**Kick-off: compact tracked diamond wire saw**

Our dealers sell and hire to concrete cutters and small quarries. These customers want a wire saw that drives itself through a building to the cut. Today they haul rail-mounted saws in pieces and stop every cut to re-rig. We plan 150 machines a year.

**What it must do**
- Drive a loop of 8 to 11 mm diamond wire at 20 to 30 m/s, with 22 kW from a 380 V, 63 A five-pin site socket.
- Give 230 N·m at the drive wheel.
- Hold the wire tight with up to 2,300 N, both strands together.
- Take up at least 6 m of freed wire in one cut, at a feed of 1 to 4 m/h.
- Let the crew shift the wheel's axle by at least 150 mm in height between cuts.
- Travel 300 m from the truck without mains.

**Where it must fit**
- Through an 800 mm clear doorway and into a goods lift 1,350 mm deep.
- Mass 430 kg. Crane lifting point rated at 4,900 N.

**Safety and duty**
- The operator stands clear of the wire's plane. Any stop, including a lost control link, halts the wheel within 3 s. Restart only by a reset at the machine.
- Water and abrasive slurry all day. 800 cutting hours a year, with five years on the wheel's bearings.

**Cost and shop**
- Works cost below EUR 14,000.
- We are a small steel fabrication and machining shop with two welders. No single tool may cost more than EUR 4,000.

The designer's answer:

## What the wire asks of the machine

The wheel carries 2,300 N forward and 230 N·m. The whole machine must resist that pull by weight and grip. At an estimated 494 kg it weighs 4,846 N, so the tracks need a mean grip of 2,300 / 4,846 = 0.47.

The other load case is lifting: 4,900 N are asked, and 750 kg, or 7,358 N, are taken, possibly all on one eye.

## Layout: five choices

| Choice | Taken | Alternative | Why it loses |
|---|---|---|---|
| Wire take-up | The machine backs away on its tracks | Wheel on a slide | At most 1,350 − 516 = 834 mm of travel, or 1.7 m of wire |
| Wheel drive | Four-pole motor, belts 120:212 | Wheel on the motor shaft | 1,470 rpm gives 38 m/s; slowed electrically, it still has only 143 N·m |
| Wheel position | Between the tracks, 78 mm off the middle | Outside the far track, 305 mm off | That track would need 2,300 × (0.5 + 305/422) = 2,810 N; its drive gives 1,885 N |
| Wheel height | Arm tilts about the motor's axis | Motor and wheel rise together | Another 170 kg to lift |
| Tilt power | Hand screw | Electric cylinder | It is used only between cuts, so the cost aim rules it out |

The motor lies across the machine. The width adds up as 148 for belts and guard, 530 for the motor, 2 of gap, 10 for the lifting frame and 10 for its screw heads: 700 mm.

## Wheel, belts and spindle

The motor gives 22,000 W / 154 rad/s = 143 N·m. The pulleys raise this to 143 × 212 / 120 = 253 N·m at 832 rpm, or 21.8 m/s on a 500 mm circle; a 5% loss in the belts leaves 240. A 180 mm spindle pulley would give only 214, 7% short of the brief. Six XPA belts at 5.2 kW each carry 31 kW.

The arm turns about the motor's axis, so the belts keep their length at every height.

The belts pull with about 4,050 N, taken as 1.7 times their driving force. With the wire's 2,300 N this puts about 5.9 kN on the pulley-side 6211 bearing. At a rating of 43 kN, (43/5.9)³ million turns at 832 rpm is about 7,700 h.

The wheel is aluminium, since it hangs at the arm's end. A rubber liner with a groove of 6 mm root radius takes wire up to 11 mm. Beads on its flanks lock it against centrifugal force.

## Tilting and locking the arm

The arm's weight makes an estimated 428 N·m about the motor. An M16 screw 280 mm away carries 428 / 0.28 = 1,530 N and lifts the arm 20° in 49 turns. Two M16 bolts then clamp the arm to a slotted quadrant, whose slot ends are the stops.

The wire runs beyond the clamp, so the clamp sees about 3,600 N. Two bolts at 50 kN each hold 15 kN at a friction of 0.15.

## Backing away at a creep

Each track has a 1 kW servo motor, 3.2 N·m, with 120:1 gearing. At an estimated 48% efficiency this gives 184 N·m, taken as 180, or 180 / 0.0955 = 1,885 N. The far track takes 2,300 × (0.5 + 78/422) = 1,575 N of wire pull, which leaves 310 N for rolling resistance. A feed of 1 to 4 m/h is 3 to 13 rpm at the motor, so it needs an encoder. A spring brake holds the pull at rest.

At the 200 N·m peak the tight strand pulls with 2,094 N more than the slack one. The outer 6205 of each sprocket shaft then carries 2,094 × 72.5/30 = 5.1 kN, plus up to 4.8 times the slack strand's tension, against a static rating of 7.8 kN. That tension must therefore stay under 2.7 / 4.8 = 0.56 kN; whether this keeps the track on is still to be worked out, and if not, the shaft needs a stronger bearing.

## Keeping the rear down

The weight acts about 374 mm behind the idlers, or 346 with the idlers fully back. It then holds 1,677 N·m. With the arm down the pull makes 2,300 × 0.513 = 1,180 N·m. With the arm up it would make 1,608, too close. A sensor therefore limits the pull to 1,500 N once the arm is about 3° up.

## Lifting without loading the motor

A beam of 100 x 22 on two arches passes over the motor and is screwed to the two bearers under it. The frame is rated for 750 kg, like its eye, so that ballast left on can't overload it. With 7,358 N on the eye, the beam has 892 N·m on 7,099 mm³, or 126 MPa, against a yield of 345; at 18 mm it would have 188. The near arch takes 4,054 N: its crown has 249 N·m on 3,154 mm³, or 79 MPa, and each of its two M10 screws carries 2,027 N in shear, or 35 MPa.

A lug on the tilt gusset takes a second sling leg, which keeps the machine level. It then bears 87/187 of the load, or 3,423 N. With the hook at least 1 m above the lug, its neck of 28 x 12 has about 123 MPa, against a yield of 355.

## Materials and processes at 150 a year

| Pieces | Material | Process | What it asks of the shape |
|---|---|---|---|
| Track beams, posts, cross tubes | S355 tube | Sawn, welded, zinc-plated | Drain holes in posts and cross tubes |
| Deck, drive plates, arm plates | S235 | Plasma or laser | Flat parts |
| Bearers, lifting beam | S355 | Sawn flat bar | Plain sections |
| Lifting arches, tilt gusset | S355 | Laser | Flat parts |
| Forks | S235 | Laser, bent | Inner radius of one thickness |
| Rollers, idlers, pulleys | Cast iron | Sand-cast, turned | Machining stock |
| Sprockets | Ductile iron | Sand-cast with teeth | 2° draft, stock on the hub |
| Spindle, axles | 42CrMo4 | Turned; spindle ground | Shoulders for bearings |
| Drive wheel | 6061-T6 | Plate, routed, turned | Web sunk from both faces |
| Liner | Natural rubber | Moulded | Split rings form the groove |
| Hood, belt guard | 304, 1.5 mm | Laser, bent, TIG | Straight bends, no drawn shapes |

Folded covers keep to the tool limit. The liner's mould and the casting patterns have yet to be quoted against its EUR 4,000 each. Arm, lifting frame and electrical box are separate groups, so the two welders can build them apart from the chassis jig.

## Bought parts, power and stop

Bought: motor, inverter, gearmotors, rubber tracks, belts, bearings, switchgear, radio and a 48 V, 32 Ah battery. At 48 A the battery lasts 40 minutes, or 600 m at 0.9 km/h.

A stop button, the remote's stop or a lost radio link opens a latching safety relay. The tracks lose torque at once, and the inverter brakes the wheel through a resistor.

Most cables run inside the electrical box or under the deck. Only the door's wires cross a hinge, in a clamped loop.

## Assembly and service

1. Weld and plate the chassis; fit battery, gearmotors, rollers and idlers, then the tracks with the idlers drawn back.
2. Lower the motor onto its dowels, then the lifting frame over it.
3. Bolt on the wired electrical box.
4. Hang the arm with its spindle; fit pulleys, belts, wheel, guard and hood.

For new belts the spindle slides back. The door opens 100° for the switchgear.

## Check against the brief

- **Supply, 22 kW:** met; about 44 A from the 63 A socket.
- **Wheel torque, 230 N·m:** met; 253 N·m by the pulleys, or 240 after a 5% loss in the belts.
- **Wire and speed:** met; 8 to 11 mm, 21.8 m/s.
- **Pull, 2,300 N:** drive sized for it with the arm down; missed with the arm up, at 1,500 N. Grip is to be tested: the far track takes 68% of the pull on an estimated 40% of the weight, so it needs 1,575 / 1,938 = 0.81, which wet concrete may not give. Removable ballast, in plates of 25 kg, must hang from the chassis outside the far track, at least 0.5 m behind the idlers: at a grip of 0.5, 1,575 / 0.5 − 1,938 = 1,212 N are needed, so 125 kg, or 1,227 N, is enough, to be settled by a pull test. The machine then holds 1,677 + 1,227 × 0.5 = 2,290 N·m against the 1,608 with the arm up, so the 1,500 N limit may be lifted, but only by a switch that proves all plates in place. That switch, and a hanger that passes over the track, are still to be worked out.
- **Take-up, 6 m:** met; no limit on board.
- **Feed, 1 to 4 m/h:** to be tested at a creep with the ballast on; the far track's rolling resistance must stay within its spare 310 N.
- **Height shift, 150 mm:** met; 187 mm.
- **Travel, 300 m:** 600 m calculated; to be tested.
- **Doorway and lift:** met with the ballast off; 700 wide, and 1,227 long with the arm level and the belts fully tightened. The wheel's guard must keep within the 123 mm left in the lift.
- **Mass, 430 kg:** missed; motor 170, arm 94, lifting frame 14, the rest 216, about 494 kg without the ballast and the wheel's guard. Will the buyer accept it? A lighter motor costs more and takes weight off the tracks.
- **Lifting, 4,900 N:** calculated for 7,358 N, 21% over the estimated 6,073 N with the ballast left on; a proof lift is due.
- **Operator clear of the wire:** met by radio control. A guard on the wheel itself is missed, so the site must fence the wire. The arm must carry a steel guard round the wheel, open only toward the cut. Still to be worked out are its opening for the strands at every height of the arm, its thickness against a thrown bead, and a fixing that clears the quadrant and lets the wheel off; its weight goes into the mass, tilt and tipping sums.
- **Stop within 3 s:** 2 s planned; to be tested. Not shown for a mains failure, when the inverter must brake on the wheel's own energy; its settings for that are to be worked out.
- **Stop on lost link, reset at the machine:** provided; to be tested.
- **Water and slurry:** sealed bearings, stainless covers and a gasketed box; to be tested.
- **Bearings, 4,000 h:** 7,700 h calculated; to be tested.
- **Works cost, EUR 14,000:** not costed; bought parts, material and shop hours must be added up before release. The hand-set tilt, sand castings and folded covers serve it.

One supply risk remains. Only 2.5 mm separates the motor from the lifting beam, so the motor must have a slim body, 310 across. The supplier has yet to confirm it.

Open points, not yet in the model that follows:
- Holding up its release: wheel guard, ballast with its switch, the buyer's answer on mass, the costing and tool quotes, the tracks' slack tension, the stop at a mains failure.

design.py (build123d, millimetres) builds the pieces and their assembly, and ends with product, the parts list, where each made piece names the folder of its shop programs. Its other words: bodies: what moves as one, the first standing still; joins: how the copies of a body hold; joints: a tree, each at 0 in the pose drawn; stops: copies that meet at the end of a range; couples: gears, screws, belts and cables; followers: pushed along until they touch; rolls: how it runs on the floor; cables: drawn only; order: each copy with the way it comes from, and how far; show: about six seconds of the product at work; along: threaded on before the wire is fixed; slings: cloth or cord fast to two bodies; carries: the load of its use; yearly: how many are made in a year; spec: the ratings, loads, sizes and flows of such a product; drives: what moves each axis; tools: tool points with their payload. Part 1 of 4:

FILE: design.py
"""Tracked diamond wire saw, 22 kW. x toward the wheel, z up, the belt guard on the near side (-y)."""
from math import acos, atan2, cos, degrees, hypot, pi, radians, sin, tan

from build123d import *


NEAR, FAR = -1, 1
SIDES = (NEAR, FAR)
HALF_WIDTH = 285  # over the tracks and over the hood

# Rubber track 148 x 60 x 35
TRACK_W, TRACK_PITCH, TRACK_LINKS = 148, 60, 35
TRACK_Y = HALF_WIDTH - TRACK_W / 2
LUG_H, TRACK_T, CORD_DEPTH = 11, 15, 2.5
TRACK_INSIDE = LUG_H + TRACK_T
HORN_H, HORN_Y, HORN_W, CORE_BAR = 24, 13, 16, (26, 16)
FIRST_LINK = 7  # from the top of the sprocket to the first core bar
LUG = [(-6, 76), (7, 76), (7, 46), (14, 30), (32, 30), (32, 18), (25, 18), (25, 7), (8, 7), (-6, 40)]
LUG_STEP, LUG_STEP_H = [(23, 26), (32, 26), (32, 42), (23, 42)], 5
SIPE_W, SIPE_DEPTH, SIPES = 2, 1.2, range(13, 70, 10)

# Sprocket, rollers and idler
SPROCKET_X, SPROCKET_Z, SPROCKET_TEETH, SPOKES = -440, 202, 10, 4
PITCH_R = SPROCKET_TEETH * TRACK_PITCH / (2 * pi)
WRAP_R = PITCH_R - CORD_DEPTH
SPROCKET_TIP_R, SPROCKET_RIM_R, SPROCKET_RIM_IN, SPROCKET_T = 103, PITCH_R - CORE_BAR[1] / 2, 70, 22
SPROCKET_HUB_D, SPROCKET_HUB = 48, (-20, 27)
SPOKE_W, SPOKE_T, SPOKE_TURN, WINDOW_CORNER = 22, 12, 25, 12
ROLLER_X, ROLLER_D, ROLLER_W, ROLLER_RIM, ROLLER_WAIST = (-326, -28), 160, 128, 14, (60, 36)
ROLLER_Z = TRACK_INSIDE + ROLLER_D / 2
ROLLER_RECESS, ROLLER_BORE, ROLLER_LIP, ROLLER_DISH = 18, 40, 5, 5
IDLER_X, IDLER_Z = 296, TRACK_INSIDE + WRAP_R
IDLER_D, IDLER_W, IDLER_HUB_D, IDLER_HUB_W, IDLER_WEB = 2 * SPROCKET_RIM_R, 22, 66, 42, 12
IDLER_TRAVEL = (-28, 14)
B6204, B6205, B6211 = (20, 47, 14), (25, 52, 15), (55, 100, 21)  # bore, outside, width
COLLAR_T, COLLAR_FLATS = 8, 30  # a spanner holds the roller's axle there
AXLE_D, AXLE_THREAD, AXLE_THREAD_L, AXLE_CLEAR, SPACER_D, IDLER_SPACER = B6204[0], 14, 22, 20.5, 28, 14
GRIP = 0.01  # a side, on the pressed ring of a bearing (N7, m5; half of it on the sprocket's shaft, k5)
DRAFT = 2
EDGE_BREAK, DECK_BREAK = 0.3, 1  # chamfers on the cut edges that a hand or a cable meets; the plasma-cut edge of the deck strays more

# Chassis
BEAM_X, BEAM_H, BEAM_W, BEAM_WALL, BEAM_OUT = (-362, 130), 80, 40, 5, 135
BEAM_IN, BEAM_TOP = BEAM_OUT - BEAM_W, ROLLER_Z + BEAM_H / 2
BOSS_D, BOSS_L = 35, 44
BOSS_OUT = BEAM_OUT + (BOSS_L - BEAM_W) / 2
TUBE, TUBE_WALL, POST_X, POST_W, DRAIN_IN = 40, 4, -26, 30, 15  # the posts stand 12 clear of the tracks
MOTOR_X, MOTOR_Z, MOTOR_H = -165, 583, 180
DECK_X, DECK_HALF, DECK_T, DECK_TOP = (-497, -6), 268, 15, 423
DECK_UNDER = DECK_TOP - DECK_T
# The motor stands in a well of the deck, on the milled seats of two bearers
WELL_REAR, WELL_HALF, BEARER_W, BEARER_T, BEARER_LEAD, SEAT_L = -327, 176, 40, 25, 2, 344
BEARER_OUT, BEARER_UNDER, SEAT_Z = POST_X - MOTOR_X, DECK_UNDER - BEARER_T, MOTOR_Z - MOTOR_H
DECK_WINDOW = ((-470, MOTOR_X), (-109, 40))  # for the cables and the inverter's air; it opens into the motor's well
TRAY_X, TRAY_Z, TRAY_H, TRAY_T, TRAY_END_IN = (33, 405), 70, 163, 3, 22
TRAY_W = 143  # the tray ends short of the wire's plane, so that a wire that dips to the floor passes beside it
TRAY_Y = TRAY_W / 2 - BEAM_IN
CROSS_TUBES = [(-270, ROLLER_Z), (TRAY_X[0] - TUBE / 2, ROLLER_Z), (POST_X, 310)]
REAR_TUBE = (-488, 360)
CABLE_LUG_L, CABLE_LUG_EYE, CABLE_LUG_T = 26, 22, 8  # the grip of the mains cable hooks in here, and holds it between the tracks
PLATE_IN, PLATE_T, PLATE_X = 119, 8, (-525, -365)
FORK_X, FORK_DEPTH, FORK_H, FORK_T, FORK_OUT = BEAM_X[1], 50, 116, 6, 277
LEG_TIP, LEG_FLANGE_END, LEG_W, LEG_T, LEG_HALF, LEG_SLOT = 342, 285, 34, 4, 64.5, 16
LEG_H = FORK_H - 2 * FORK_T
RIBS_Y, RIB_T, RIB_SNIPE = (BEAM_IN + BEAM_WALL, BEAM_OUT - BEAM_WALL), 8, 6  # inner faces of the two ribs that carry the beam's walls on inside the fork's back
AXLE_TIP = LEG_SLOT - 0.5  # the plain ends of the idler's axle bear in the slots of the legs
YOKE_BACK, YOKE_FRONT, YOKE_HALF, YOKE_T, YOKE_BACK_T, YOKE_HEEL = 106, 24, 41, 6, 10, 20
YOKE_H = LEG_H - 2 * LEG_T - 0.8
TENSION_UP, TENSION_L, TENSION_THREAD = 24, 126, 82
TENSION_TIP, CLIP = 8, (7, 14, 0.9)  # DIN 6799: groove, outside, thickness
LID_T, LID_SKIRT, LID_SCREW_IN, LID_SCREW_DOWN = 2, 28, 11, 11
FOAM_T, FOAM_GAP = 6, 4  # both gaskets are squeezed by a third
BATTERY, BATTERY_NOTCH, BATTERY_GRIP, BATTERY_HANDLE = (280, 136, 160), (60, 70), (90, 104, 40), (22, 10)
BATTERY_PLUG, BATTERY_PLUG_AT, PLUG_NOSE = (36, 46), (133, 20), (24, 14)  # it stands in the notch, and is pulled upward
BATTERY_GLANDS_Y, BATTERY_GLAND_Z = (-76, -47, -18), 141

# Track drive: a planetary stage of 4:1 and a worm reducer size 63 of 30:1, bore 25, spigot 80, M8 on 95
WORM_CENTRES, TRAVEL_RATIO, REDUCER_W, REDUCER_R, REDUCER_NOSE = 63, 4 * 30, 103, 72, 95
REDUCER_SPIGOT, REDUCER_PCD, HOLLOW_L = 80, 95, 112
REDUCER_Y = PLATE_IN - REDUCER_W / 2
CARRIER_D, CARRIER_BARREL, CARRIER_FLANGE, CARRIER_SEAT, CARRIER_HEAD_ROOM, SHAFT_SPACER = 118, 70, 10, 4, 14, 15
SHAFT_D, SHAFT_COLLAR, SHAFT_KEY = B6205[0], 32, (8, 7, 4, 3.3)  # DIN 6885: width, height, depth in shaft, depth in hub
SHAFT_KEYS = [(-108, 80), (63, 40)]  # start and length, from the collar
TRAVEL_MOTOR_D, TRAVEL_MOTOR_L, BRAKE_D, BRAKE_L, MOTOR_BANDS = 80, 253, 90, 60, (84, 150)
PLANETARY_L, TRAVEL_RIBS, TRAVEL_RIB = 44, 10, (6, 2.5)
CONTROLLER, CONTROLLER_AT = (28, 70, 110), (45, 22)  # each motor carries its driver: above its axis, and from its flange

# Main motor: IEC 180L with a slim body, feet 279 x 279, shaft 48 x 110, FT215 face (IEC 60072)
MOTOR_FACE_Y, MOTOR_L, MOTOR_D, MOTOR_CORE_D = -262, 530, 310, 270
MOTOR_FEET, MOTOR_FOOT_C, MOTOR_FOOT_T, MOTOR_TOES = 279, 121, 20, 314
MOTOR_SHAFT_D, MOTOR_SHAFT_L, MOTOR_KEY = 48, 110, (14, 9, 5.5, 3.8)
MOTOR_JOURNAL_D, ROTOR_D, MOTOR_BOSS_Y = 55, 186, -40
FACE_D, FACE_L, FACE_PCD, FACE_SPIGOT, FACE_THREAD_L = 250, 46, 215, 180, 24
DOWEL_D, DOWEL_L, DOWELS = 10, 28, [(MOTOR_X - 135, -114), (MOTOR_X + 135, 60)]  # they set the arm's pivot true to the quadrant
MOTOR_CABLE_Y, MOTOR_CABLE_Z, MOTOR_CABLE_D = -16, 703, 21

# Lifting bail: a beam under the hood's top, and an arch at each end of the motor whose tongues are screwed to the bearers' ends
BAIL_Y, BAIL_BEAM, BAIL_T = (-220, 270), (100, 22), 10  # inner faces of the arches; section of the beam; thickness of the arches
BAIL_W, BAIL_OPENING, BAIL_CORNER, BAIL_WELD = 316, FACE_D + 6, 80, 8
BAIL_SCREW_OUT, BAIL_SCREW_Z, TONGUE_W, TONGUE_PLAY, TONGUE_SLOT = 148, 393, 30, 1, (36, 20)
BAIL_L, TONGUE_IN = BAIL_Y[1] - BAIL_Y[0], BAIL_SCREW_OUT - TONGUE_W / 2
BAIL_PLAY = 0.5  # over the bearers' length; the screws draw the tongues in
BEARER_L, BEARER_Y = BAIL_L - BAIL_PLAY, (BAIL_Y[0] + BAIL_PLAY / 2, BAIL_Y[1] - BAIL_PLAY / 2)
SLING_AT, SLING_HEAD, SLING_HOLE, SLING_NECK = (22, 582), 36, 14, 28  # a lug on the tilt gusset takes the second leg of the sling, which keeps the machine level

# Arm, which tilts about the motor's axis
ARM_L, ARM_DROP, ARM_LIFT = 538, 7.5, 20
ARM_PLATE_Y, CHEEK_Y, ARM_T, ARM_PLATE_U = -290, -2, 12, (-99, 661)  # inner faces, thickness, ends
TRUNNION_D, TRUNNION_BORE, TRUNNION_FLANGE, TRUNNION_SHOULDER, BUSH_D = 110, 80, 14, 140, 120
KEEPER_T, KEEPER_PCD, PIVOT_FLOAT = 5, 96, 1
ARM_TUBE, ARM_TUBE_WALL, ARM_TUBE_U = 80, 4, 255
SHELF_W, SHELF_T, SHELF_END, SHELF_CORNER = -80, 10, 643, 67
# The belts pull outside both saddles, so one jack pushes the near saddle forward and the other holds the far one back
JACK_U, JACK_H, JACK_L, JACK_BLOCK_L = 425, 40, 80, 72
SADDLE, SADDLE_Y, SADDLE_BOLTS = (130, 45, 25), (-205, -50), 92
TAKE_UP, GUARD_SLIDE = (-28, 20), 10  # new belts seat at -9.7, which leaves 18.3 to lay them on and 29.7 to tighten; the guard follows in its slots
CLAMP_R, CLAMP_ANGLES, CLAMP_SLOT, QUADRANT_BAND = 290, (-38, -30), 17, 32
SENSOR_R, SENSOR_ANGLE, SENSOR_L, SENSOR_GAP = 257, -42, 45, 1.5  # the cheek covers it for the first 3 degrees of lift
TILT_X, TILT_Y, TILT_TOP, TILT_BLOCK, TILT_L, TILT_POINT_R = 115, -BEAM_IN - POST_W / 2, 448, (40, 25), 140, 16  # the screw that lifts the arm

# Belt drive: six XPA 1582 in ISO 4183 SPA grooves; at 5.2 kW each they carry 1.4 times the motor's power
MOTOR_PULLEY_D, SPINDLE_PULLEY_D, BELTS = 120, 212, 6
GROOVE_PITCH, GROOVE_EDGE, GROOVE_W, GROOVE_UP, GROOVE_DOWN, GROOVE_ANGLE, BELT_H = 15, 9, 11, 2.75, 11, 38, 10
PULLEY_W, PULLEY_Y = (BELTS - 1) * GROOVE_PITCH + 2 * GROOVE_EDGE, -310
END_WASHER_D, END_WASHER_T, SPINDLE_PULLEY_HUB, MOTOR_PULLEY_HUB_D = 64, 12, 70, 72  # the end bolts are tightened to 150 N m

# Spindle
HOUSING_D, HOUSING_BORE, HOUSING_Y = 130, 90, (-278, 28)
WAIST_D, HOUSING_COLLAR, WAIST_SLOPE = 120, 50, 9
CAP_T, CAP_SPIGOT, CAP_PCD, CAP_SCREWS, SEAL = 10, 4, 113, 6, (65, 85, 10)
SLEEVE_L, SPINDLE_D, SPINDLE_END_D, SPINDLE_KEY, SPINDLE_KEY_L = 17, 65, 50, (14, 9, 5.5, 3.8), 50
FIXED_BEARING_Y = HOUSING_Y[0] + CAP_SPIGOT
BEARING_FLOAT = 0.3  # each way, at the wheel's end
FLOATING_BEARING_Y = HOUSING_Y[1] - CAP_SPIGOT - BEARING_FLOAT - B6211[2]
HUB_Y = FLOATING_BEARING_Y + B6211[2] + SLEEVE_L
HUB_D, HUB_T, HUB_L, HUB_SPIGOT, HUB_PCD, HUB_SCREWS = 142, 14, 62, 80, 110, 6

# Drive wheel, for wire of 8 to 11 on a circle of 500; it is balanced to G 6.3 with its ring and liner
WHEEL_Y, WHEEL_D, WHEEL_T, WHEEL_FLANGE, LINER_SEAT = HUB_Y + HUB_T, 492, 36, 10, 444
WHEEL_BOSS_R, WHEEL_BAND_R, WHEEL_SINK = 92, 176, 10
RIM_PCD, RIM_SCREWS, RIM_TURN = 408, 12, 3
LINER_D, LINER_W, WIRE_ROOT_D, WIRE_ROOT_R, WIRE_FLANK = 516, 40, 489, 6, 20
LINER_SQUEEZE, LINER_STRETCH = 1, 1  # a side, between flange and ring, and on its seat
BEAD_R, BEAD_W, BEAD_H = 233, 10, 3  # a bead on each flank lies in a groove, and holds the liner against 2 N a mm of centrifugal force
RING_BORE, RING_T = 368, 8

# Belt guard: half of its outline along the arm
GUARD_Y, SKIN = (-410, -288), 1.5
GUARD_HALF = [(671, 40), (570, 135), (-42, 90), (-113, 26)]
GUARD_POSTS, GUARD_POST_D = [(240, 35), (390, 35)], 20

# Hood; its slots are measured from the motor's axis
HOOD_X, HOOD_Z, HOOD_CHAMFER = (-505, -3), (418, 764), 38
ARCH_W, ARCH_UP, ARCH_CORNER, VENT_W = 160, 24, 20, 10
VENTS = [((120, 122), (88, 142)), ((127, 74), (127, 12)), ((127, -46), (127, -108))]
TOP_VENT, GRILLE_D, GRILLE_PITCH = (72, 150), 270, 18
INTAKE_AT, INTAKE_L, INTAKE_ROWS = (-245, 13), 150, 13
TAB_Y, TAB_W, TAB_LEG, TAB_T, TAB_SCREW_UP = 253, 26, 36, 6, 22
EYE_D, EYE_BORE, EYE_SHANK = 46, 28, 20
REMOTE, REMOTE_AT, REMOTE_TURN = (176, 56, 34), (-409, 21), 15
REMOTE_HEAD, REMOTE_STOP_Z, REMOTE_KNOB, REMOTE_TOGGLES = 7, 20, 45, [(79, -11), (79, 11), (114, 0)]

# Electrical box, welded tight, and what it holds, by (y, z)
BOX_X, BOX_HALF, BOX_TOP, BOX_T, BOX_LIP = (-498, -330), 232, 740, 2, 20
STEP_X, STEP_Y = -400, -46  # beyond this y its wall steps back, and the inverter's heat sink stands outside it
BOX_TOP_T = 4  # the top takes the pull of the door's strap
BOX_EAR, BOX_BOLTS_Y, BOX_BOLTS_X = 34, 252, {NEAR: (-450, -350), FAR: (-450, -417)}
GLAND_HOLE, RESISTOR_GLAND_AT = 16.5, (-8, 443)
# The glands in its floor, by (x, y)
BOX_GLANDS = {"battery plus": (-354, -92), "battery minus": (-354, -63), "drive plus": (-387, -92), "drive minus": (-387, -63),
              "torque off": (-440, -92), "bus": (-440, -59), "sensor": (-440, -26), "charger": (-440, 7)}
EAR_T, EAR_IN = 4, 6
# A compact 22 kW drive of 236 x 178 x 168 lies on its side: its terminals face the switchgear, and its air runs from the hood's far side to the deck's window
INVERTER, INVERTER_AT, INVERTER_FLANGE, HEAT_SINK_DEPTH = (178, 236, 96), (109, 596), (202, 276), 70
RESISTOR, RESISTOR_AT = (60, 165, 30), (-355, 135)  # on the deck, by (x, y)
CHARGER, CHARGER_AT = (70, 180, 40), (MOTOR_X - BEARER_OUT, 30)  # under the rear bearer, by (x, y)
BOARD, BOARD_AT, BOARD_HOLE_IN, STANDOFF_L = (70, 120, 1.6), (-373, 524), 5, 10  # on the near wall, by (x, z)
# The feed board's upright plugs, by place and pins
PLUGS = {"supply": (14, -34, 2), "stop state": (14, -47, 2), "receiver": (-14, 12, 3), "inverter": (-15, 50, 3), "sensor": (2, 50, 3), "bus": (17, 50, 3)}
PLUG_H = 10
# Two rails leave 49 for the wires above and below each unit
RAIL_L, RAIL_Y, LOWER_RAIL, UPPER_RAIL, RAIL_SCREW_IN, RAIL_UNIT_H, RAIL_NOSE, RAIL_BARB = 160, -130, 515, 648, 20, 82, (44, 18), 0.5
RAIL_UNITS = {"Converter": (-163.5, LOWER_RAIL, 35, 56), "Control fuse": (-136, LOWER_RAIL, 18, 66), "Safety relay": (-114.5, LOWER_RAIL, 23, 114), "Battery contactor": (-76, LOWER_RAIL, 52, 82),
              "Phase relay": (-200, UPPER_RAIL, 18, 70), "Charger fuse": (-176, UPPER_RAIL, 27, 66), "Breaker": (-134, UPPER_RAIL, 54, 70), "Main contactor": (-78, UPPER_RAIL, 56, 80)}  # y, z, width, depth
DOOR_HALF, DOOR_Z, DOOR_T, DOOR_FIXINGS_Z, DOOR_SEAL_W = 230, (419, 742), 4, (456, 708), 20
DOOR_X, DOOR_SCREWS = BOX_X[0] - FOAM_GAP - DOOR_T, [(BOX_HALF - 11, z) for z in DOOR_FIXINGS_Z]
HINGE_D, HINGE_L, HINGE_LEAF = 10, 60, (30, 3)
HINGE_AT = (DOOR_X - HINGE_D / 2, -BOX_HALF - HINGE_LEAF[1] / 2)
DOOR_OPEN, STRAP, STRAP_Y, STRAP_TOP_X, STRAP_DOOR_Z = 100, (20, 1.5), -68, -476, 705  # a strap holds the open door
LOOP_X, LOOP_Z, LOOPS_Y, LOOP_DEPTHS, LOOP_SKEW = -452, 472, (-186, -193, -200), (21, 28, 35), -16  # the door's wires hang in a loop beside the hinges
WIRE_CLIP, DOOR_CLIP_Z, BOX_CLIP = (24, 36, 12), 510, (-426, 505)  # window and length; their studs, that in the near wall by (x, z)
INLET_AT, INLET, ISOLATOR_AT, ISOLATOR = (-22, 490), (104, 72), (-22, 596), (76, 50)  # flange, hole
BUTTONS = {"Stop button": (-22, 700), "Battery gauge": (-112, 470), "Reset button": (-112, 625), "Battery switch": (-112, 548)}
RECEIVER, RECEIVER_AT, RECEIVER_PITCH, AERIAL_AT, AERIAL_THREAD = (60, 84, 35), (-176, 678), 60, (-112, 675), 14  # inside and outside the door
EARTH_AT, DOOR_EARTH_AT, STUD_L = (-20, 600), (-150, 570), 12
DECK_EARTH_AT = (-428, -165)  # by (x, y)
FILTER, FILTER_BORE, FILTER_PITCH = 88, 72, 71.5
FAN_AT, FAN_DEPTH, OUTLET_AT, OUTLET_DEPTH = (-449, 655), 40, (-415, 668), 15  # on the far and the near wall, by (x, z)
CLINCH_HOLE, DOOR_STANDOFF_D = {3: 4.2, 4: 5.4, 5: 6.4}, 7.1
CLEAR = {5: 5.5, 6: 6.6, 8: 9, 10: 11, 12: 13.5, 16: 17.5}
SUNK_HEAD = {5: 11.2, 6: 13.4, 12: 26.9}
TAP_DRILL = {5: 4.2, 6: 5, 8: 6.8, 10: 8.5, 12: 10.2, 16: 14}
TAPPED = {5: (10, 13), 6: (13, 17), 8: (16, 21), 10: (18, 23), 12: (21, 25), 16: (34, 41)}  # blind holes: depth tapped, depth drilled
UP = (Align.CENTER, Align.CENTER, Align.MIN)


# ---------------------------------------------------------------- sketches that several pieces use
def polar(r, angle):
    return r * cos(radians(angle)), r * sin(radians(angle))


def circle_of(d, count, first=0):
    return [polar(d / 2, first + 360 * k / count) for k in range(count)]


def chamfered(corners):
    """A closed outline in which each corner (r, z, c) is broken by c."""
    points = []
    for before, here, after in zip(corners[-1:] + corners, corners, corners[1:] + corners[:1]):
        for other in (before, after) if len(here) == 3 else ():
            share = here[2] / hypot(other[0] - here[0], other[1] - here[1])
            points.append((here[0] + share * (other[0] - here[0]), here[1] + share * (other[1] - here[1])))
        if len(here) == 2:
            points.append(here)
    return points


def outline(points, plane=Plane.XY, corner=0):
    """A closed polygon, its corners rounded."""
    if sum(a[0] * b[1] - b[0] * a[1] for a, b in zip(points, points[1:] + points[:1])) < 0:
        points = points[::-1]
    with BuildSketch(plane) as sketch:
        Polygon(*points, align=None)
        if corner:
            fillet(sketch.vertices(), corner)
    return sketch.sketch


def half_section(corners):
    """Half the section of a round piece, by radius and height."""
    return outline(chamfered(corners), Plane.XZ)


def both_ways(half):
    """A section that is the same above and below z = 0, from its upper half."""
    return [(p[0], -p[1], *p[2:]) for p in reversed(half) if p[1]] + half


def ring(bore, d, length, c=0.5):
    return [(bore / 2, 0, c), (d / 2, 0, c), (d / 2, length, c), (bore / 2, length, c)]


def set_in(corners, t):
    """The line that runs t to the left of an open line."""
    ways = [(Vector(b) - Vector(a)).normalized() for a, b in zip(corners, corners[1:])]
    left = [Vector(-w.Y, w.X) for w in ways]
    moved = [Vector(p) + (a + b) * (t / (1 + a.dot(b))) for p, a, b in zip(corners, left[:1] + left, left + left[-1:])]
    return [(p.X, p.Y) for p in moved]


def turns_left(corners):
    return [(Vector(b) - Vector(a)).cross(Vector(c) - Vector(b)).Z > 0 for a, b, c in zip(corners, corners[1:], corners[2:])]


def folded(corners, t):
    """The section of a bent sheet from the corners of its outer face; the inner radius is one thickness."""
    inner = set_in(corners, t)
    with BuildSketch() as sketch:
        add(outline([*corners, *reversed(inner)]))
        for tight, radius in ((True, t), (False, 2 * t)):
            points = [p if left == tight else q for p, q, left in zip(inner[1:], corners[1:], turns_left(corners))]
            fillet([sketch.vertices().sort_by_distance(p)[0] for p in points], radius)
    return sketch.face()


def tube_section(w, h, wall):
    with BuildSketch() as sketch:
        RectangleRounded(w, h, 2 * wall)
        RectangleRounded(w - 2 * wall, h - 2 * wall, wall, mode=Mode.SUBTRACT)
    return sketch.sketch


def round_holes(points, d, plane=Plane.XY):
    with BuildSketch(plane) as sketch:
        with Locations(*points):
            Circle(d / 2)
    return sketch.sketch


def hexagon(flats, plane=Plane.XY):
    with BuildSketch(plane) as sketch:
        RegularPolygon(flats / 2, 6, major_radius=False)
    return sketch.sketch


def keyway(key, bore):
    """The keyway of a hub, toward +x."""
    return outline([(0, -key[0] / 2), (bore / 2 + key[3], -key[0] / 2), (bore / 2 + key[3], key[0] / 2), (0, key[0] / 2)])


def key_seat(key, d, start, length):
    """The floor of a key's seat in a shaft, on its +x side."""
    with BuildSketch(Plane.YZ.offset(d / 2 - key[2])) as sketch:
        with Locations((0, start + length / 2)):
            SlotOverall(length, key[0], rotation=90)
    return sketch.sketch


def tangents(wheels):
    """For wheels (x, y, r) that a band passes clockwise: the outward direction of each straight run, in degrees."""
    return [degrees(atan2(b[1] - a[1], b[0] - a[0]) + acos((a[2] - b[2]) / hypot(b[0] - a[0], b[1] - a[1]))) for a, b in zip(wheels, wheels[1:] + wheels[:1])]


def band_line(wheels, out=0):
    """The closed line of straights and arcs that runs at a distance round the wheels."""
    normals = tangents(wheels)
    on = lambda wheel, angle: Vector(wheel[:2]) + Vector(polar(wheel[2] + out, angle))
    with BuildLine() as line:
        for a, b, leaves, then in zip(wheels, wheels[1:] + wheels[:1], normals, normals[1:] + normals[:1]):
            Line(on(a, leaves), on(b, leaves))
            ThreePointArc(on(b, leaves), on(b, leaves - (leaves - then) % 360 / 2), on(b, then))
    return line.wire()


def band_face(wheels, out):
    face = Face(band_line(wheels, out))
    return face if face.normal_at().Z > 0 else -face


def arm_point(u, w):
    """x and z of a point that lies u along the arm and w above its centre line."""
    along, up = polar(u, -ARM_DROP), polar(w, 90 - ARM_DROP)
    return MOTOR_X + along[0] + up[0], MOTOR_Z + along[1] + up[1]


def tilt_tip(lift):
    """The height of the tilt screw's round point when the arm is lifted so far."""
    angle = radians(lift - ARM_DROP)
    return MOTOR_Z + TILT_POINT_R + (SHELF_W - SHELF_T - TILT_POINT_R + (TILT_X - MOTOR_X) * sin(angle)) / cos(angle)


SPINDLE_X, SPINDLE_Z = arm_point(ARM_L, 0)
TRACK_WHEELS = [(SPROCKET_X, SPROCKET_Z, WRAP_R), (IDLER_X, IDLER_Z, WRAP_R), (ROLLER_X[0], ROLLER_Z, ROLLER_D / 2)]
LINK_L = band_line(TRACK_WHEELS, CORD_DEPTH).length / TRACK_LINKS
SPROCKET_TURN = tangents(TRACK_WHEELS)[0] - degrees(FIRST_LINK / PITCH_R) - 540 / SPROCKET_TEETH  # teeth stand between the core bars


def track_links():
    """The place of each core bar: x along the track, y outward."""
    normals, places, s = tangents(TRACK_WHEELS), [], FIRST_LINK
    for a, b, leaves, then in zip(TRACK_WHEELS, TRACK_WHEELS[1:] + TRACK_WHEELS[:1], normals, normals[1:] + normals[:1]):
        start, end = (Vector(w[:2]) + Vector(polar(w[2] + CORD_DEPTH, leaves)) for w in (a, b))
        run, r = (end - start).length, b[2] + CORD_DEPTH
        wrap = radians((leaves - then) % 360) * r
        while s < run + wrap:
            angle = leaves - degrees(max(s - run, 0) / r)
            at = start + (end - start) * (s / run) if s < run else Vector(b[:2]) + Vector(polar(r, angle))
            places.append(Location(at, angle - 90))
            s += LINK_L
        s -= run + wrap
    return places


# ---------------------------------------------------------------- chassis, welded
def make_track_beam():
    with BuildPart() as beam:
        extrude(Plane.YZ * tube_section(BEAM_H, BEAM_W, BEAM_WALL), BEAM_X[1] - BEAM_X[0])
        with Locations(*[(x - BEAM_X[0], 0) for x in ROLLER_X]):
            Hole(BOSS_D / 2 + 0.1)
    return beam.part


AXLE_BOSS = ring(AXLE_CLEAR, BOSS_D, BOSS_L)


def make_axle_boss():
    with BuildPart() as boss:
        revolve(half_section(AXLE_BOSS), Axis.Z)
    return boss.part


POST_L, CROSS_L, REAR_TUBE_L = BEARER_UNDER - BEAM_TOP, 2 * BEAM_IN, 2 * PLATE_IN


def box_tube(length, w=TUBE, h=TUBE, wall=TUBE_WALL):
    with BuildPart() as tube:
        extrude(tube_section(w, h, wall), length)
        with Locations(*[Plane.XZ.offset(h / 2).location * Pos(0, z) for z in (DRAIN_IN, length - DRAIN_IN)]):
            Hole(4, 2 * wall)  # vent and drain the welded tube in the baths
    return tube.part


def make_post():
    return box_tube(POST_L, h=POST_W)


def make_cross_tube():
    return box_tube(CROSS_L)


def make_rear_tube():
    return box_tube(REAR_TUBE_L)


def make_cable_lug():
    with BuildPart() as lug:
        with BuildSketch():
            Rectangle(CABLE_LUG_L, TUBE - 2, align=(Align.MAX, Align.CENTER))
            with Locations((-CABLE_LUG_L, 0)):
                Circle(TUBE / 2 - 1)
                Circle(CABLE_LUG_EYE / 2, mode=Mode.SUBTRACT)
        extrude(amount=CABLE_LUG_T)
    return lug.part


# Two screws hold each gearmotor on its plate; four more pass through the bearing carrier too
REDUCER_SCREWS, REDUCER_BOLTS = circle_of(REDUCER_PCD, 2), circle_of(REDUCER_PCD, 4, 45)


def make_drive_plate():
    rear, front = PLATE_X
    corners = [(rear, SPROCKET_Z), (rear + 45, BEAM_TOP - 16), (BEAM_X[0], BEAM_TOP - 16), (BEAM_X[0], BEAM_TOP), (BEAM_X[0] + 100, BEAM_TOP),
               (BEAM_X[0] + 100, BEAM_TOP + 20), (front, SPROCKET_Z + 20), (front, DECK_UNDER), (DECK_X[0] + 4, DECK_UNDER), (rear, DECK_UNDER - 20)]
    with BuildPart() as plate:
        extrude(outline([(x - SPROCKET_X, z - SPROCKET_Z) for x, z in corners]), PLATE_T)
        Hole(REDUCER_SPIGOT / 2)
        with Locations(*REDUCER_SCREWS, *REDUCER_BOLTS):
            Hole(CLEAR[8] / 2)
    return plate.part


BOX_BOLTS = [(x, side * BOX_BOLTS_Y) for side in SIDES for x in BOX_BOLTS_X[side]]
MOTOR_BOLTS = [(MOTOR_X + side * MOTOR_FEET / 2, MOTOR_FACE_Y + MOTOR_FOOT_C + k * MOTOR_FEET) for side in SIDES for k in (0, 1)]
RESISTOR_SCREWS, CHARGER_SCREWS = ([(x, y + way * (size[1] / 2 - EAR_IN)) for way in SIDES] for size, (x, y) in ((RESISTOR, RESISTOR_AT), (CHARGER, CHARGER_AT)))


def make_deck():
    """The bail's shoulders stand beside its two slots, and on the ledge of its far edge."""
    (x0, x1), (y0, y1) = DECK_WINDOW
    between = TONGUE_IN - TONGUE_PLAY
    with BuildPart() as deck:
        with BuildSketch() as sketch:
            with Locations((sum(DECK_X) / 2, 0)):
                RectangleRounded(DECK_X[1] - DECK_X[0], 2 * DECK_HALF, 6)
            with Locations((MOTOR_X, BAIL_Y[1])):
                Rectangle(2 * between, 2 * BAIL_T)
            fillet([v for v in sketch.vertices() if abs(v.X - MOTOR_X) < TONGUE_IN], 2)
            with Locations((DECK_X[1], 0)):
                RectangleRounded(2 * (DECK_X[1] - WELL_REAR), 2 * WELL_HALF, 8, mode=Mode.SUBTRACT)  # the well lets the motor's air out too
            with Locations((MOTOR_X, BAIL_Y[0] - BAIL_T / 2)), GridLocations(2 * between + TONGUE_SLOT[0], 0, 2, 1):
                RectangleRounded(*TONGUE_SLOT, 4, mode=Mode.SUBTRACT)
            add(outline([(x0, y0), (x1, y0), (x1, y1), (x0, y1)], corner=8), mode=Mode.SUBTRACT)
        extrude(amount=DECK_T)
        with Locations(*BOX_BOLTS):
            Hole(8 / 2)
        with Locations(DECK_EARTH_AT, *RESISTOR_SCREWS):
            Hole(5 / 2)
    return deck.part


SEAT_H = SEAT_Z - BEARER_UNDER


def on_bearer(way, points):
    """Those of the points that lie on the rear (-1) or front (1) bearer, measured from its centre line."""
    return [(x - MOTOR_X - way * BEARER_OUT, y) for x, y in points if way * (x - MOTOR_X) > 0]


def bearer_ends(way):
    """The mouths of the holes for the bail's screws."""
    return [(way * (BAIL_SCREW_OUT - BEARER_OUT), y, BAIL_SCREW_Z - BEARER_UNDER) for y in BEARER_Y]


def motor_bearer(way):
    with BuildPart() as bearer:
        with Locations((0, sum(BEARER_Y) / 2)):
            Box(BEARER_W, BEARER_L, BEARER_T, align=UP)
        chamfer(bearer.edges().filter_by(Axis.X).group_by(Axis.Z)[-1], BEARER_LEAD)  # leads the bail's tongues on
        with Locations((0, 0, SEAT_H)):
            Box(BEARER_W, SEAT_L, BEARER_T, align=UP, mode=Mode.SUBTRACT)
        with Locations(*on_bearer(way, MOTOR_BOLTS)):
            Hole(12 / 2)
        with Locations(*on_bearer(way, DOWELS)):
            Hole(DOWEL_D / 2)
        with Locations(*[Pos(mouth) * Rot(-90 * side, 0, 0) for mouth, side in zip(bearer_ends(way), SIDES)]):
            Hole(10 / 2, TAPPED[10][0])
            Hole(TAP_DRILL[10] / 2, TAPPED[10][1])
    return bearer.part


def make_front_bearer():
    return motor_bearer(1)


def make_rear_bearer():
    with BuildPart() as bearer:
        add(motor_bearer(-1))
        with Locations(*[Pos(x, y) * Rot(180, 0, 0) for x, y in on_bearer(-1, CHARGER_SCREWS)]):
            Hole(5 / 2, TAPPED[5][0])
            Hole(TAP_DRILL[5] / 2, TAPPED[5][1])
    return bearer.part


def make_bail_arch():
    """Its origin is on the motor's axis. The tongues step outward below the hood's edge."""
    top, shoulder, knee, screw = (z - MOTOR_Z for z in (HOOD_Z[1] - SKIN - BAIL_WELD, DECK_TOP, DECK_UNDER, BAIL_SCREW_Z))
    half, out, end = BAIL_W / 2, TONGUE_IN + TONGUE_W, screw - TONGUE_W / 2
    leg = chamfered([(TONGUE_IN, shoulder), (TONGUE_IN, end, 6), (out, end, 6), (out, knee), (half, knee + out - half), (half, top - BAIL_CORNER), (half - BAIL_CORNER, top)])
    with BuildPart() as arch:
        with BuildSketch():
            add(outline(leg + [(-x, z) for x, z in reversed(leg)]))
            SlotCenterPoint((0, shoulder), (0, 0), BAIL_OPENING, mode=Mode.SUBTRACT)
        extrude(amount=BAIL_T)
        with Locations(*[(way * BAIL_SCREW_OUT, screw) for way in SIDES]):
            Hole(CLEAR[10] / 2)
    return arch.part


def make_bail_beam():
    with BuildPart() as beam:
        with Locations((0, sum(BAIL_Y) / 2)):
            Box(BAIL_BEAM[0], BAIL_L, BAIL_BEAM[1], align=(Align.CENTER, Align.CENTER, Align.MAX))
        Hole(12 / 2)
    return beam.part


SENSOR_AT, SENSOR_SINK = polar(SENSOR_R, SENSOR_ANGLE), 16


def make_quadrant():
    first, last = CLAMP_ANGLES[0] - ARM_DROP, CLAMP_ANGLES[1] - ARM_DROP + ARM_LIFT
    root, top, bottom = POST_X + TUBE / 2 - MOTOR_X, DECK_UNDER - MOTOR_Z, CROSS_TUBES[2][1] - TUBE / 2 - MOTOR_Z
    outer, inner = CLAMP_R + QUADRANT_BAND, CLAMP_R - QUADRANT_BAND
    with BuildPart() as quadrant:
        with BuildSketch():
            with BuildLine():
                Polyline(polar(outer, last + 6), polar(inner, last + 6), (root + 12, top), (root, top), (root, bottom), (root + 25, bottom), polar(outer, first))
                RadiusArc(polar(outer, first), polar(outer, last + 6), -outer)
            make_face()
            with BuildLine(mode=Mode.PRIVATE) as path:
                CenterArc((0, 0), CLAMP_R, first, last - first)
            SlotArc(path.wire(), CLAMP_SLOT, mode=Mode.SUBTRACT)
        extrude(amount=ARM_T, dir=(0, 0, 1))
        with Locations((*SENSOR_AT, ARM_T)):
            CounterSinkHole(12 / 2, SENSOR_SINK / 2, counter_sink_angle=90)
    return quadrant.part


def make_tilt_gusset():
    root, tip, under = POST_X + TUBE / 2, TILT_X - TILT_BLOCK[0] / 2, TILT_TOP - TILT_BLOCK[1]
    back, eye = SLING_AT[0] - SLING_HEAD / 2, SLING_AT[1]
    lug = [(back + SLING_NECK, TILT_TOP, 10), (back + SLING_NECK, eye), (back, eye), (back, SEAT_Z, 5)]  # it rises between the hood and the arm's tube
    corners = chamfered([(root, DECK_UNDER - 100), (root + 15, DECK_UNDER - 100), (tip, under), (tip, TILT_TOP), *lug, (root, SEAT_Z)])
    with BuildPart() as gusset:
        with BuildSketch():
            add(outline([(x - TILT_X, z - TILT_TOP) for x, z in corners]))
            with Locations((SLING_AT[0] - TILT_X, eye - TILT_TOP)):
                Circle(SLING_HEAD / 2)
                Circle(SLING_HOLE / 2, mode=Mode.SUBTRACT)
        extrude(amount=ARM_T)
    return gusset.part


def make_tilt_block():
    with BuildPart() as block:
        Box(TILT_BLOCK[0], *TILT_BLOCK, align=(Align.CENTER, Align.CENTER, Align.MAX))
        Hole(16 / 2)
    return block.part


FORK_BACK = [(FORK_DEPTH, FORK_H / 2), (0, FORK_H / 2), (0, -FORK_H / 2), (FORK_DEPTH, -FORK_H / 2)]
FORK_Y = (FORK_OUT + BEAM_IN) / 2


def make_near_fork_back():
    with BuildPart() as back:
        extrude(folded(FORK_BACK, FORK_T), FORK_OUT - FORK_Y, both=True)
        extrude(round_holes([(TENSION_UP, TRACK_Y - FORK_Y)], CLEAR[12], Plane.YZ), FORK_T, mode=Mode.SUBTRACT)
    return back.part


def make_far_fork_back():
    with BuildPart() as back:
        add(make_near_fork_back())
        mirror(about=Plane.XY, mode=Mode.REPLACE)
    return back.part


def make_fork_rib():
    """Its cut corners clear the bends of the fork's back, and let water out."""
    with BuildPart() as rib:
        extrude(outline(chamfered(both_ways([(FORK_T, LEG_H / 2, RIB_SNIPE), (FORK_DEPTH, LEG_H / 2)]))), RIB_T)
    return rib.part


FORK_LEG = [(LEG_W, LEG_H / 2), (0, LEG_H / 2), (0, -LEG_H / 2), (LEG_W, -LEG_H / 2)]
LEG_ROOT = FORK_X + FORK_T


def make_fork_leg():
    flat = LEG_H / 2 - 2 * LEG_T
    with BuildPart() as leg:
        extrude(folded(FORK_LEG, LEG_T), LEG_TIP - LEG_ROOT)
        with BuildSketch(Plane.YZ):
            with Locations((0, IDLER_X + IDLER_TRAVEL[0] - AXLE_TIP / 2 - LEG_ROOT + 100)):
                SlotOverall(200, LEG_SLOT, rotation=90)
            with Locations(*[(side * (flat + 10), z) for side in SIDES for z in (FORK_T - 50, LEG_FLANGE_END - LEG_ROOT + 50)]):
                Rectangle(20, 100)  # the flanges stop short of both ends
        extrude(amount=LEG_W, mode=Mode.SUBTRACT)
    return leg.part


TRAY = [(-TRAY_W / 2, TRAY_H), (-TRAY_W / 2, 0), (0, 0)]  # it is deeper than wide, so it is bent in two halves and welded along its floor
TRAY_L = TRAY_X[1] - TRAY_X[0]
LID_SCREWS = (LID_SCREW_IN, TRAY_L - LID_SCREW_IN)
TRAY_INSIDE = (TRAY_X[0] + TRAY_END_IN + TRAY_T, TRAY_X[1] - TRAY_END_IN - TRAY_T)
BATTERY_X = TRAY_INSIDE[1] - 0.5 - BATTERY[0] / 2


def make_battery_tray():
    with BuildPart() as tray:
        extrude(folded(TRAY, TRAY_T), TRAY_L)
        extrude(round_holes([(TRAY_H - LID_SCREW_DOWN, z) for z in LID_SCREWS], CLINCH_HOLE[5], Plane.YZ), -TRAY_W / 2, mode=Mode.SUBTRACT)
    return tray.part


def tray_wall(height, gland=False):
    with BuildPart() as wall:
        with BuildSketch() as sketch:
            Rectangle(TRAY_W - 2 * TRAY_T, height, align=(Align.CENTER, Align.MIN))
            fillet(sketch.vertices().group_by(Axis.Y)[0], TRAY_T)
            if gland:
                with Locations(*[(y - TRAY_Y, BATTERY_GLAND_Z - TRAY_Z - TRAY_T) for y in BATTERY_GLANDS_Y]):
                    Circle(GLAND_HOLE / 2, mode=Mode.SUBTRACT)
        extrude(amount=TRAY_T)
    return wall.part


def make_tray_front():
    return tray_wall(TRAY_H - TRAY_T)


def make_tray_rear():
    return tray_wall(TRAY_H - TRAY_T, gland=True)


def make_battery_stop():
    return tray_wall(30)


LID_HALF = TRAY_W / 2 + LID_T + 0.3
LID = [(LID_HALF, -LID_SKIRT), (LID_HALF, 0), (-LID_HALF, 0), (-LID_HALF, -LID_SKIRT)]


def make_battery_lid():
    with BuildPart() as lid:
        extrude(folded(LID, LID_T), TRAY_L)
        extrude(round_holes([(-LID_T - FOAM_GAP - LID_SCREW_DOWN, z) for z in LID_SCREWS], CLEAR[5], Plane.YZ), LID_HALF, both=True, mode=Mode.SUBTRACT)
    return lid.part


def make_lid_gasket():
    """A frame that seals on the tray's walls, inside the screws; its two bars hold the battery down."""
    length, frame, bar = TRAY_L - 2 * TRAY_END_IN + 8, 10, 12
    window = (length - 2 * frame - 2 * bar) / 3
    with BuildPart() as gasket:
        with BuildSketch():
            RectangleRounded(length, TRAY_W, 3)
            with GridLocations(window + bar, 0, 3, 1):
                RectangleRounded(window, TRAY_W - 2 * frame, 5, mode=Mode.SUBTRACT)
        extrude(amount=FOAM_T)
    return gasket.part


HOOD_TAB = [(0, TAB_LEG), (0, 0), (TAB_LEG, 0)]


def make_hood_tab():
    with BuildPart() as tab:
        extrude(folded(HOOD_TAB, TAB_T), TAB_W / 2, both=True)
        extrude(round_holes([(TAB_SCREW_UP, 0)], 6, Plane.YZ), TAB_T, mode=Mode.SUBTRACT)
    return tab.part


# ---------------------------------------------------------------- running gear
def thread_end(d, shoulder, tip):
    """A thread from its shoulder to its tip, with a relief for a pitch of 2."""
    way = 1 if tip > shoulder else -1
    corners = [(d / 2 - 1.5, shoulder), (d / 2 - 1.5, shoulder + way * 3.15), (d / 2, shoulder + way * 3.15), (d / 2, tip, 1.5), (0, tip)]
    return corners[::way]


ROLLER_SEAT = ROLLER_W / 2 - ROLLER_RECESS - B6204[2]  # from the middle to each bearing
AXLE_COLLAR = TRACK_Y - BOSS_OUT - ROLLER_SEAT - B6204[2]
AXLE_JOURNAL_END = AXLE_COLLAR + 2 * (ROLLER_SEAT + B6204[2])
ROLLER_AXLE = [*thread_end(AXLE_THREAD, 1 - BOSS_L, -BOSS_L - AXLE_THREAD_L), (AXLE_D / 2, 1 - BOSS_L, 0.5), (AXLE_D / 2, 0), (BOSS_D / 2 - 0.5, 0, 0.5), (BOSS_D / 2 - 0.5, COLLAR_T, 0.5),
               (SPACER_D / 2, COLLAR_T), (SPACER_D / 2, AXLE_COLLAR, 0.5), (AXLE_D / 2, AXLE_COLLAR), (AXLE_D / 2, AXLE_JOURNAL_END - 1, 0.5),
               *thread_end(AXLE_THREAD, AXLE_JOURNAL_END - 1, AXLE_JOURNAL_END + AXLE_THREAD_L)]


def make_roller_axle():
    with BuildPart() as axle:
        revolve(half_section(ROLLER_AXLE), Axis.Z)
        with GridLocations(COLLAR_FLATS + BOSS_D, 0, 2, 1):
            Box(BOSS_D, BOSS_D, COLLAR_T, align=UP, mode=Mode.SUBTRACT)
    return axle.part

ROLLER = both_ways([(ROLLER_WAIST[0] / 2, ROLLER_WAIST[1] / 2, 4), (ROLLER_D / 2, ROLLER_W / 2 - ROLLER_RIM, 3), (ROLLER_D / 2, ROLLER_W / 2, 1.5),
                    (ROLLER_D / 2 - ROLLER_LIP, ROLLER_W / 2), (ROLLER_D / 2 - ROLLER_LIP - 2, ROLLER_W / 2 - ROLLER_DISH), (B6204[1] / 2 + 0.5, ROLLER_W / 2 - ROLLER_DISH, 1),
                    (B6204[1] / 2 + 0.5, ROLLER_SEAT + B6204[2] + 2), (B6204[1] / 2 - GRIP, ROLLER_SEAT + B6204[2] + 1), (B6204[1] / 2 - GRIP, ROLLER_SEAT), (ROLLER_BORE / 2, ROLLER_SEAT)])


def make_roller():
    with BuildPart() as roller:
        revolve(half_section(ROLLER), Axis.Z)
    return roller.part


ROLLER_SPACER = ring(AXLE_CLEAR, SPACER_D, 2 * ROLLER_SEAT)
IDLER_SPACER_RING = ring(AXLE_CLEAR, SPACER_D, IDLER_SPACER)
SHAFT_SPACER_RING = ring(SHAFT_D + 0.2, SHAFT_COLLAR, SHAFT_SPACER)


def make_roller_spacer():
    with BuildPart() as spacer:
        revolve(half_section(ROLLER_SPACER), Axis.Z)
    return spacer.part


def make_idler_spacer():
    with BuildPart() as spacer:
        revolve(half_section(IDLER_SPACER_RING), Axis.Z)
    return spacer.part


def make_shaft_spacer():
    with BuildPart() as spacer:
        revolve(half_section(SHAFT_SPACER_RING), Axis.Z)
    return spacer.part


IDLER_CAST = [(IDLER_D / 2 - 0.4, IDLER_W / 2, 1.5), (IDLER_D / 2 - 12, IDLER_W / 2), (IDLER_D / 2 - 22, IDLER_WEB / 2), (IDLER_HUB_D / 2 + 4, IDLER_WEB / 2, 4), (IDLER_HUB_D / 2, IDLER_HUB_W / 2)]
IDLER = both_ways([(IDLER_D / 2, 0), *IDLER_CAST, (B6204[1] / 2 - GRIP, IDLER_HUB_W / 2, 0.8), (B6204[1] / 2 - GRIP, IDLER_SPACER / 2), (ROLLER_BORE / 2, IDLER_SPACER / 2)])


def make_idler():
    with BuildPart() as idler:
        revolve(half_section(IDLER), Axis.Z)
    return idler.part


AXLE_SHOULDER, IDLER_THREAD_FROM = LEG_HALF - LEG_T - 0.5, YOKE_HALF - 3.5  # M20 x 1.5 between them
IDLER_AXLE = both_ways([(AXLE_D / 2, AXLE_SHOULDER, 1), (AXLE_TIP / 2, AXLE_SHOULDER), (AXLE_TIP / 2, LEG_HALF + 1, 0.8), (0, LEG_HALF + 1)])


def make_idler_axle():
    with BuildPart() as axle:
        revolve(half_section(IDLER_AXLE), Axis.Z)
    return axle.part


def make_yoke_cheek():
    """Only its heel runs between the flanges of the fork's leg."""
    rear = YOKE_BACK_T - YOKE_BACK
    with BuildPart() as cheek:
        with BuildSketch() as sketch:
            add(outline(both_ways([(rear, YOKE_H / 2), (rear + YOKE_HEEL, YOKE_H / 2), (YOKE_FRONT, YOKE_FRONT)])))
            fillet(sketch.vertices().group_by(Axis.X)[-1], 10)
        extrude(amount=YOKE_T)
        Hole(AXLE_CLEAR / 2)
    return cheek.part


def make_yoke_back():
    with BuildPart() as back:
        with BuildSketch():
            Rectangle(2 * YOKE_HALF, YOKE_H - 4)
        extrude(amount=YOKE_BACK_T)
        with Locations((0, TENSION_UP)):
            Hole(CLEAR[TENSION_TIP] / 2)
    return back.part


TENSION_HEAD, CLIP_Z, CLIP_GROOVE = (18, 7.5), -TENSION_L - YOKE_BACK_T - 0.4, CLIP[2] + 0.05
TENSION_SCREW = [(0, CLIP_Z - 3), (TENSION_TIP / 2, CLIP_Z - 3, 0.5), (TENSION_TIP / 2, CLIP_Z - CLIP_GROOVE), (CLIP[0] / 2, CLIP_Z - CLIP_GROOVE), (CLIP[0] / 2, CLIP_Z), (TENSION_TIP / 2, CLIP_Z),
                 (TENSION_TIP / 2, -TENSION_L), (6, -TENSION_L, 0.5), (6, 0), (TENSION_HEAD[0] / 2 + 2, 0), (TENSION_HEAD[0] / 2 + 2, TENSION_HEAD[1], 2), (0, TENSION_HEAD[1])]


def make_tension_screw():
    with BuildPart() as screw:
        extrude(hexagon(TENSION_HEAD[0]), 2 * TENSION_L, both=True)
        revolve(half_section(TENSION_SCREW), Axis.Z, mode=Mode.INTERSECT)
    return screw.part


def sprocket_blank(stock=0):
    """The casting, parted in its middle plane, with stock on the hub's ends."""
    half, lean = SPROCKET_T / 2, tan(radians(DRAFT))
    hub_r, (low, high) = SPROCKET_HUB_D / 2, SPROCKET_HUB
    with BuildPart() as blank:
        with BuildSketch(Plane.XZ) as section:  # web and rim
            add(outline(both_ways([(SPROCKET_RIM_R, 0), (SPROCKET_RIM_R - 1, half), (SPROCKET_RIM_IN + 2, half), (SPROCKET_RIM_IN - 2, SPOKE_T / 2), (0, SPOKE_T / 2)])))
            fillet([v for v in section.vertices() if v.X and v.Y], 3)
        revolve(axis=Axis.Z)
        with BuildSketch() as windows:
            Circle(SPROCKET_RIM_IN - 4)
            with PolarLocations(SPROCKET_RIM_IN / 2, SPOKES, SPOKE_TURN):
                Rectangle(SPROCKET_RIM_IN, SPOKE_W, mode=Mode.SUBTRACT)
            fillet(windows.vertices(), WINDOW_CORNER)
        extrude(amount=half, both=True, taper=-DRAFT, mode=Mode.SUBTRACT)
        revolve(half_section([(0, low - stock), (hub_r + lean * (low - stock), low - stock), (hub_r, 0), (hub_r - lean * (high + stock), high + stock), (0, high + stock)]), Axis.Z)
        for k in range(SPOKES):  # a rib along each spoke
            at = Rot(0, 0, 360 * k / SPOKES + SPOKE_TURN)
            loft([at * outline([(8, 0), (2.5, t), (-2.5, t), (-8, 0), (-2.5, -t), (2.5, -t)], Plane.YZ.offset(r)) for r, t in ((hub_r - 8, 17), (SPROCKET_RIM_IN + 5, half - 1.5))], ruled=True)
        for k in range(SPROCKET_TEETH):
            at = Rot(0, 0, 360 * k / SPROCKET_TEETH)
            loft([at * outline([(w, 0), (w - 1, t), (1 - w, t), (-w, 0), (1 - w, -t), (w - 1, -t)], Plane.YZ.offset(r))
                  for r, w, t in ((SPROCKET_RIM_R - 8, 16, half - 1), (PITCH_R, 11, half - 2), (SPROCKET_TIP_R, 6, half - 4))], ruled=True)
        revolve(half_section(both_ways([(SPROCKET_TIP_R - 0.1, 0), (SPROCKET_TIP_R - 2, high + 10), (0, high + 10)])), Axis.Z, mode=Mode.INTERSECT)  # draft on the tips
    return blank.part


SPROCKET_BORE = [(0, SPROCKET_HUB[0]), (SHAFT_D / 2 + 0.8, SPROCKET_HUB[0]), (SHAFT_D / 2, SPROCKET_HUB[0] + 0.8),
                 (SHAFT_D / 2, SPROCKET_HUB[1] - 0.8), (SHAFT_D / 2 + 0.8, SPROCKET_HUB[1]), (0, SPROCKET_HUB[1])]


def make_sprocket():
    with BuildPart() as sprocket:
        add(sprocket_blank())
        revolve(half_section(SPROCKET_BORE), Axis.Z, mode=Mode.SUBTRACT)
        extrude(keyway(SHAFT_KEY, SHAFT_D), SPROCKET_HUB[1], both=True, mode=Mode.SUBTRACT)
    return sprocket.part


COLLAR_Y = PLATE_IN + PLATE_T + CARRIER_SEAT
SHAFT_STACK = 2 * (B6205[2] + SHAFT_SPACER)
SHAFT_END, SHAFT_TAIL = TRACK_Y + SPROCKET_HUB[1] - COLLAR_Y, REDUCER_Y - HOLLOW_L / 2 + 4 - COLLAR_Y
SPROCKET_SHAFT = [(0, SHAFT_TAIL), (SHAFT_D / 2 - 0.02, SHAFT_TAIL, 1), (SHAFT_D / 2 - 0.02, -6), (SHAFT_COLLAR / 2, -6, 0.5), (SHAFT_COLLAR / 2, 0, 0.5), (SHAFT_D / 2 + GRIP / 2, 0),
                  (SHAFT_D / 2 + GRIP / 2, SHAFT_STACK - SHAFT_SPACER), (SHAFT_D / 2 - 0.02, SHAFT_STACK - SHAFT_SPACER + 1), (SHAFT_D / 2 - 0.02, SHAFT_END - 1, 1), *thread_end(16, SHAFT_END - 1, SHAFT_END + 29)]


def make_sprocket_shaft():
    with BuildPart() as shaft:
        revolve(half_section(SPROCKET_SHAFT), Axis.Z)
        for start, length in SHAFT_KEYS:
            extrude(key_seat(SHAFT_KEY, SHAFT_D, start, length), SHAFT_KEY[1], mode=Mode.SUBTRACT)
    return shaft.part


CARRIER_L, CARRIER_R = CARRIER_SEAT + 2 * B6205[2] + SHAFT_SPACER + 2, B6205[1] / 2 - GRIP
BEARING_CARRIER = [(CARRIER_R, -4, 0.8), (REDUCER_SPIGOT / 2 - 0.03, -4, 0.8), (REDUCER_SPIGOT / 2 - 0.03, 0), (CARRIER_D / 2, 0, 0.5), (CARRIER_D / 2, CARRIER_FLANGE, 1),
                   (CARRIER_BARREL / 2, CARRIER_FLANGE, 1.5), (CARRIER_BARREL / 2, CARRIER_L, 1), (CARRIER_R, CARRIER_L, 0.8), (CARRIER_R, CARRIER_L - 2 - B6205[2]),
                   (B6205[1] / 2 - 3.5, CARRIER_L - 2 - B6205[2]), (B6205[1] / 2 - 3.5, CARRIER_SEAT + B6205[2]), (CARRIER_R, CARRIER_SEAT + B6205[2])]


def make_bearing_carrier():
    with BuildPart() as carrier:
        revolve(half_section(BEARING_CARRIER), Axis.Z)
        with Locations(*REDUCER_BOLTS):
            Hole(CLEAR[8] / 2)
        with Locations(*REDUCER_SCREWS):
            Hole(CARRIER_HEAD_ROOM / 2)  # the heads of the gearmotor's screws clock it
    return carrier.part


# ---------------------------------------------------------------- arm
JOURNAL_Z = (MOTOR_FACE_Y - ARM_PLATE_Y - PIVOT_FLOAT, MOTOR_FACE_Y - ARM_PLATE_Y + ARM_T + PIVOT_FLOAT)
TRUNNION = [(TRUNNION_BORE / 2, 4, 0.5), (FACE_SPIGOT / 2, 4), (FACE_SPIGOT / 2, 0, 0.5), (FACE_D / 2, 0, 0.5), (FACE_D / 2, TRUNNION_FLANGE, 1),
            (TRUNNION_SHOULDER / 2 - 2, TRUNNION_FLANGE), (TRUNNION_SHOULDER / 2 - 2, JOURNAL_Z[0], 0.5), (TRUNNION_D / 2 - 0.1, JOURNAL_Z[0]),
            (TRUNNION_D / 2 - 0.1, JOURNAL_Z[1], 0.8), (TRUNNION_BORE / 2, JOURNAL_Z[1], 0.5)]
FACE_BOLTS, KEEPER_SCREWS = circle_of(FACE_PCD, 4, 45), circle_of(KEEPER_PCD, 4)


def make_trunnion():
    with BuildPart() as trunnion:
        revolve(half_section(TRUNNION), Axis.Z)
        with Locations(*[(x, y, TRUNNION_FLANGE) for x, y in FACE_BOLTS]):
            CounterSinkHole(CLEAR[12] / 2, SUNK_HEAD[12] / 2, counter_sink_angle=90)
        with Locations(*[(x, y, JOURNAL_Z[1]) for x, y in KEEPER_SCREWS]):
            Hole(5 / 2, TAPPED[5][0])
            Hole(TAP_DRILL[5] / 2, TAPPED[5][1])
    return trunnion.part


PIVOT_BUSH = ring(TRUNNION_D, BUSH_D + 0.08, ARM_T)


def make_pivot_bush():
    with BuildPart() as bush:
        revolve(half_section(PIVOT_BUSH), Axis.Z)
    return bush.part


def make_keeper_ring():
    with BuildPart() as keeper:
        with BuildSketch():
            Circle(TRUNNION_SHOULDER / 2)
            Circle(TRUNNION_BORE / 2 - 1, mode=Mode.SUBTRACT)
        extrude(amount=KEEPER_T)
        with Locations(*[(x, y, KEEPER_T) for x, y in KEEPER_SCREWS]):
            CounterSinkHole(CLEAR[5] / 2, SUNK_HEAD[5] / 2, counter_sink_angle=90)
    return keeper.part


GUARD_BAND = [(GUARD_HALF[0][0], 0), *GUARD_HALF, (GUARD_HALF[-1][0], 0)]


def guard_outline(inside=0):
    half = set_in(GUARD_BAND, inside)[1:-1]
    return outline(half + [(u, -w) for u, w in reversed(half)], corner=2 * SKIN)
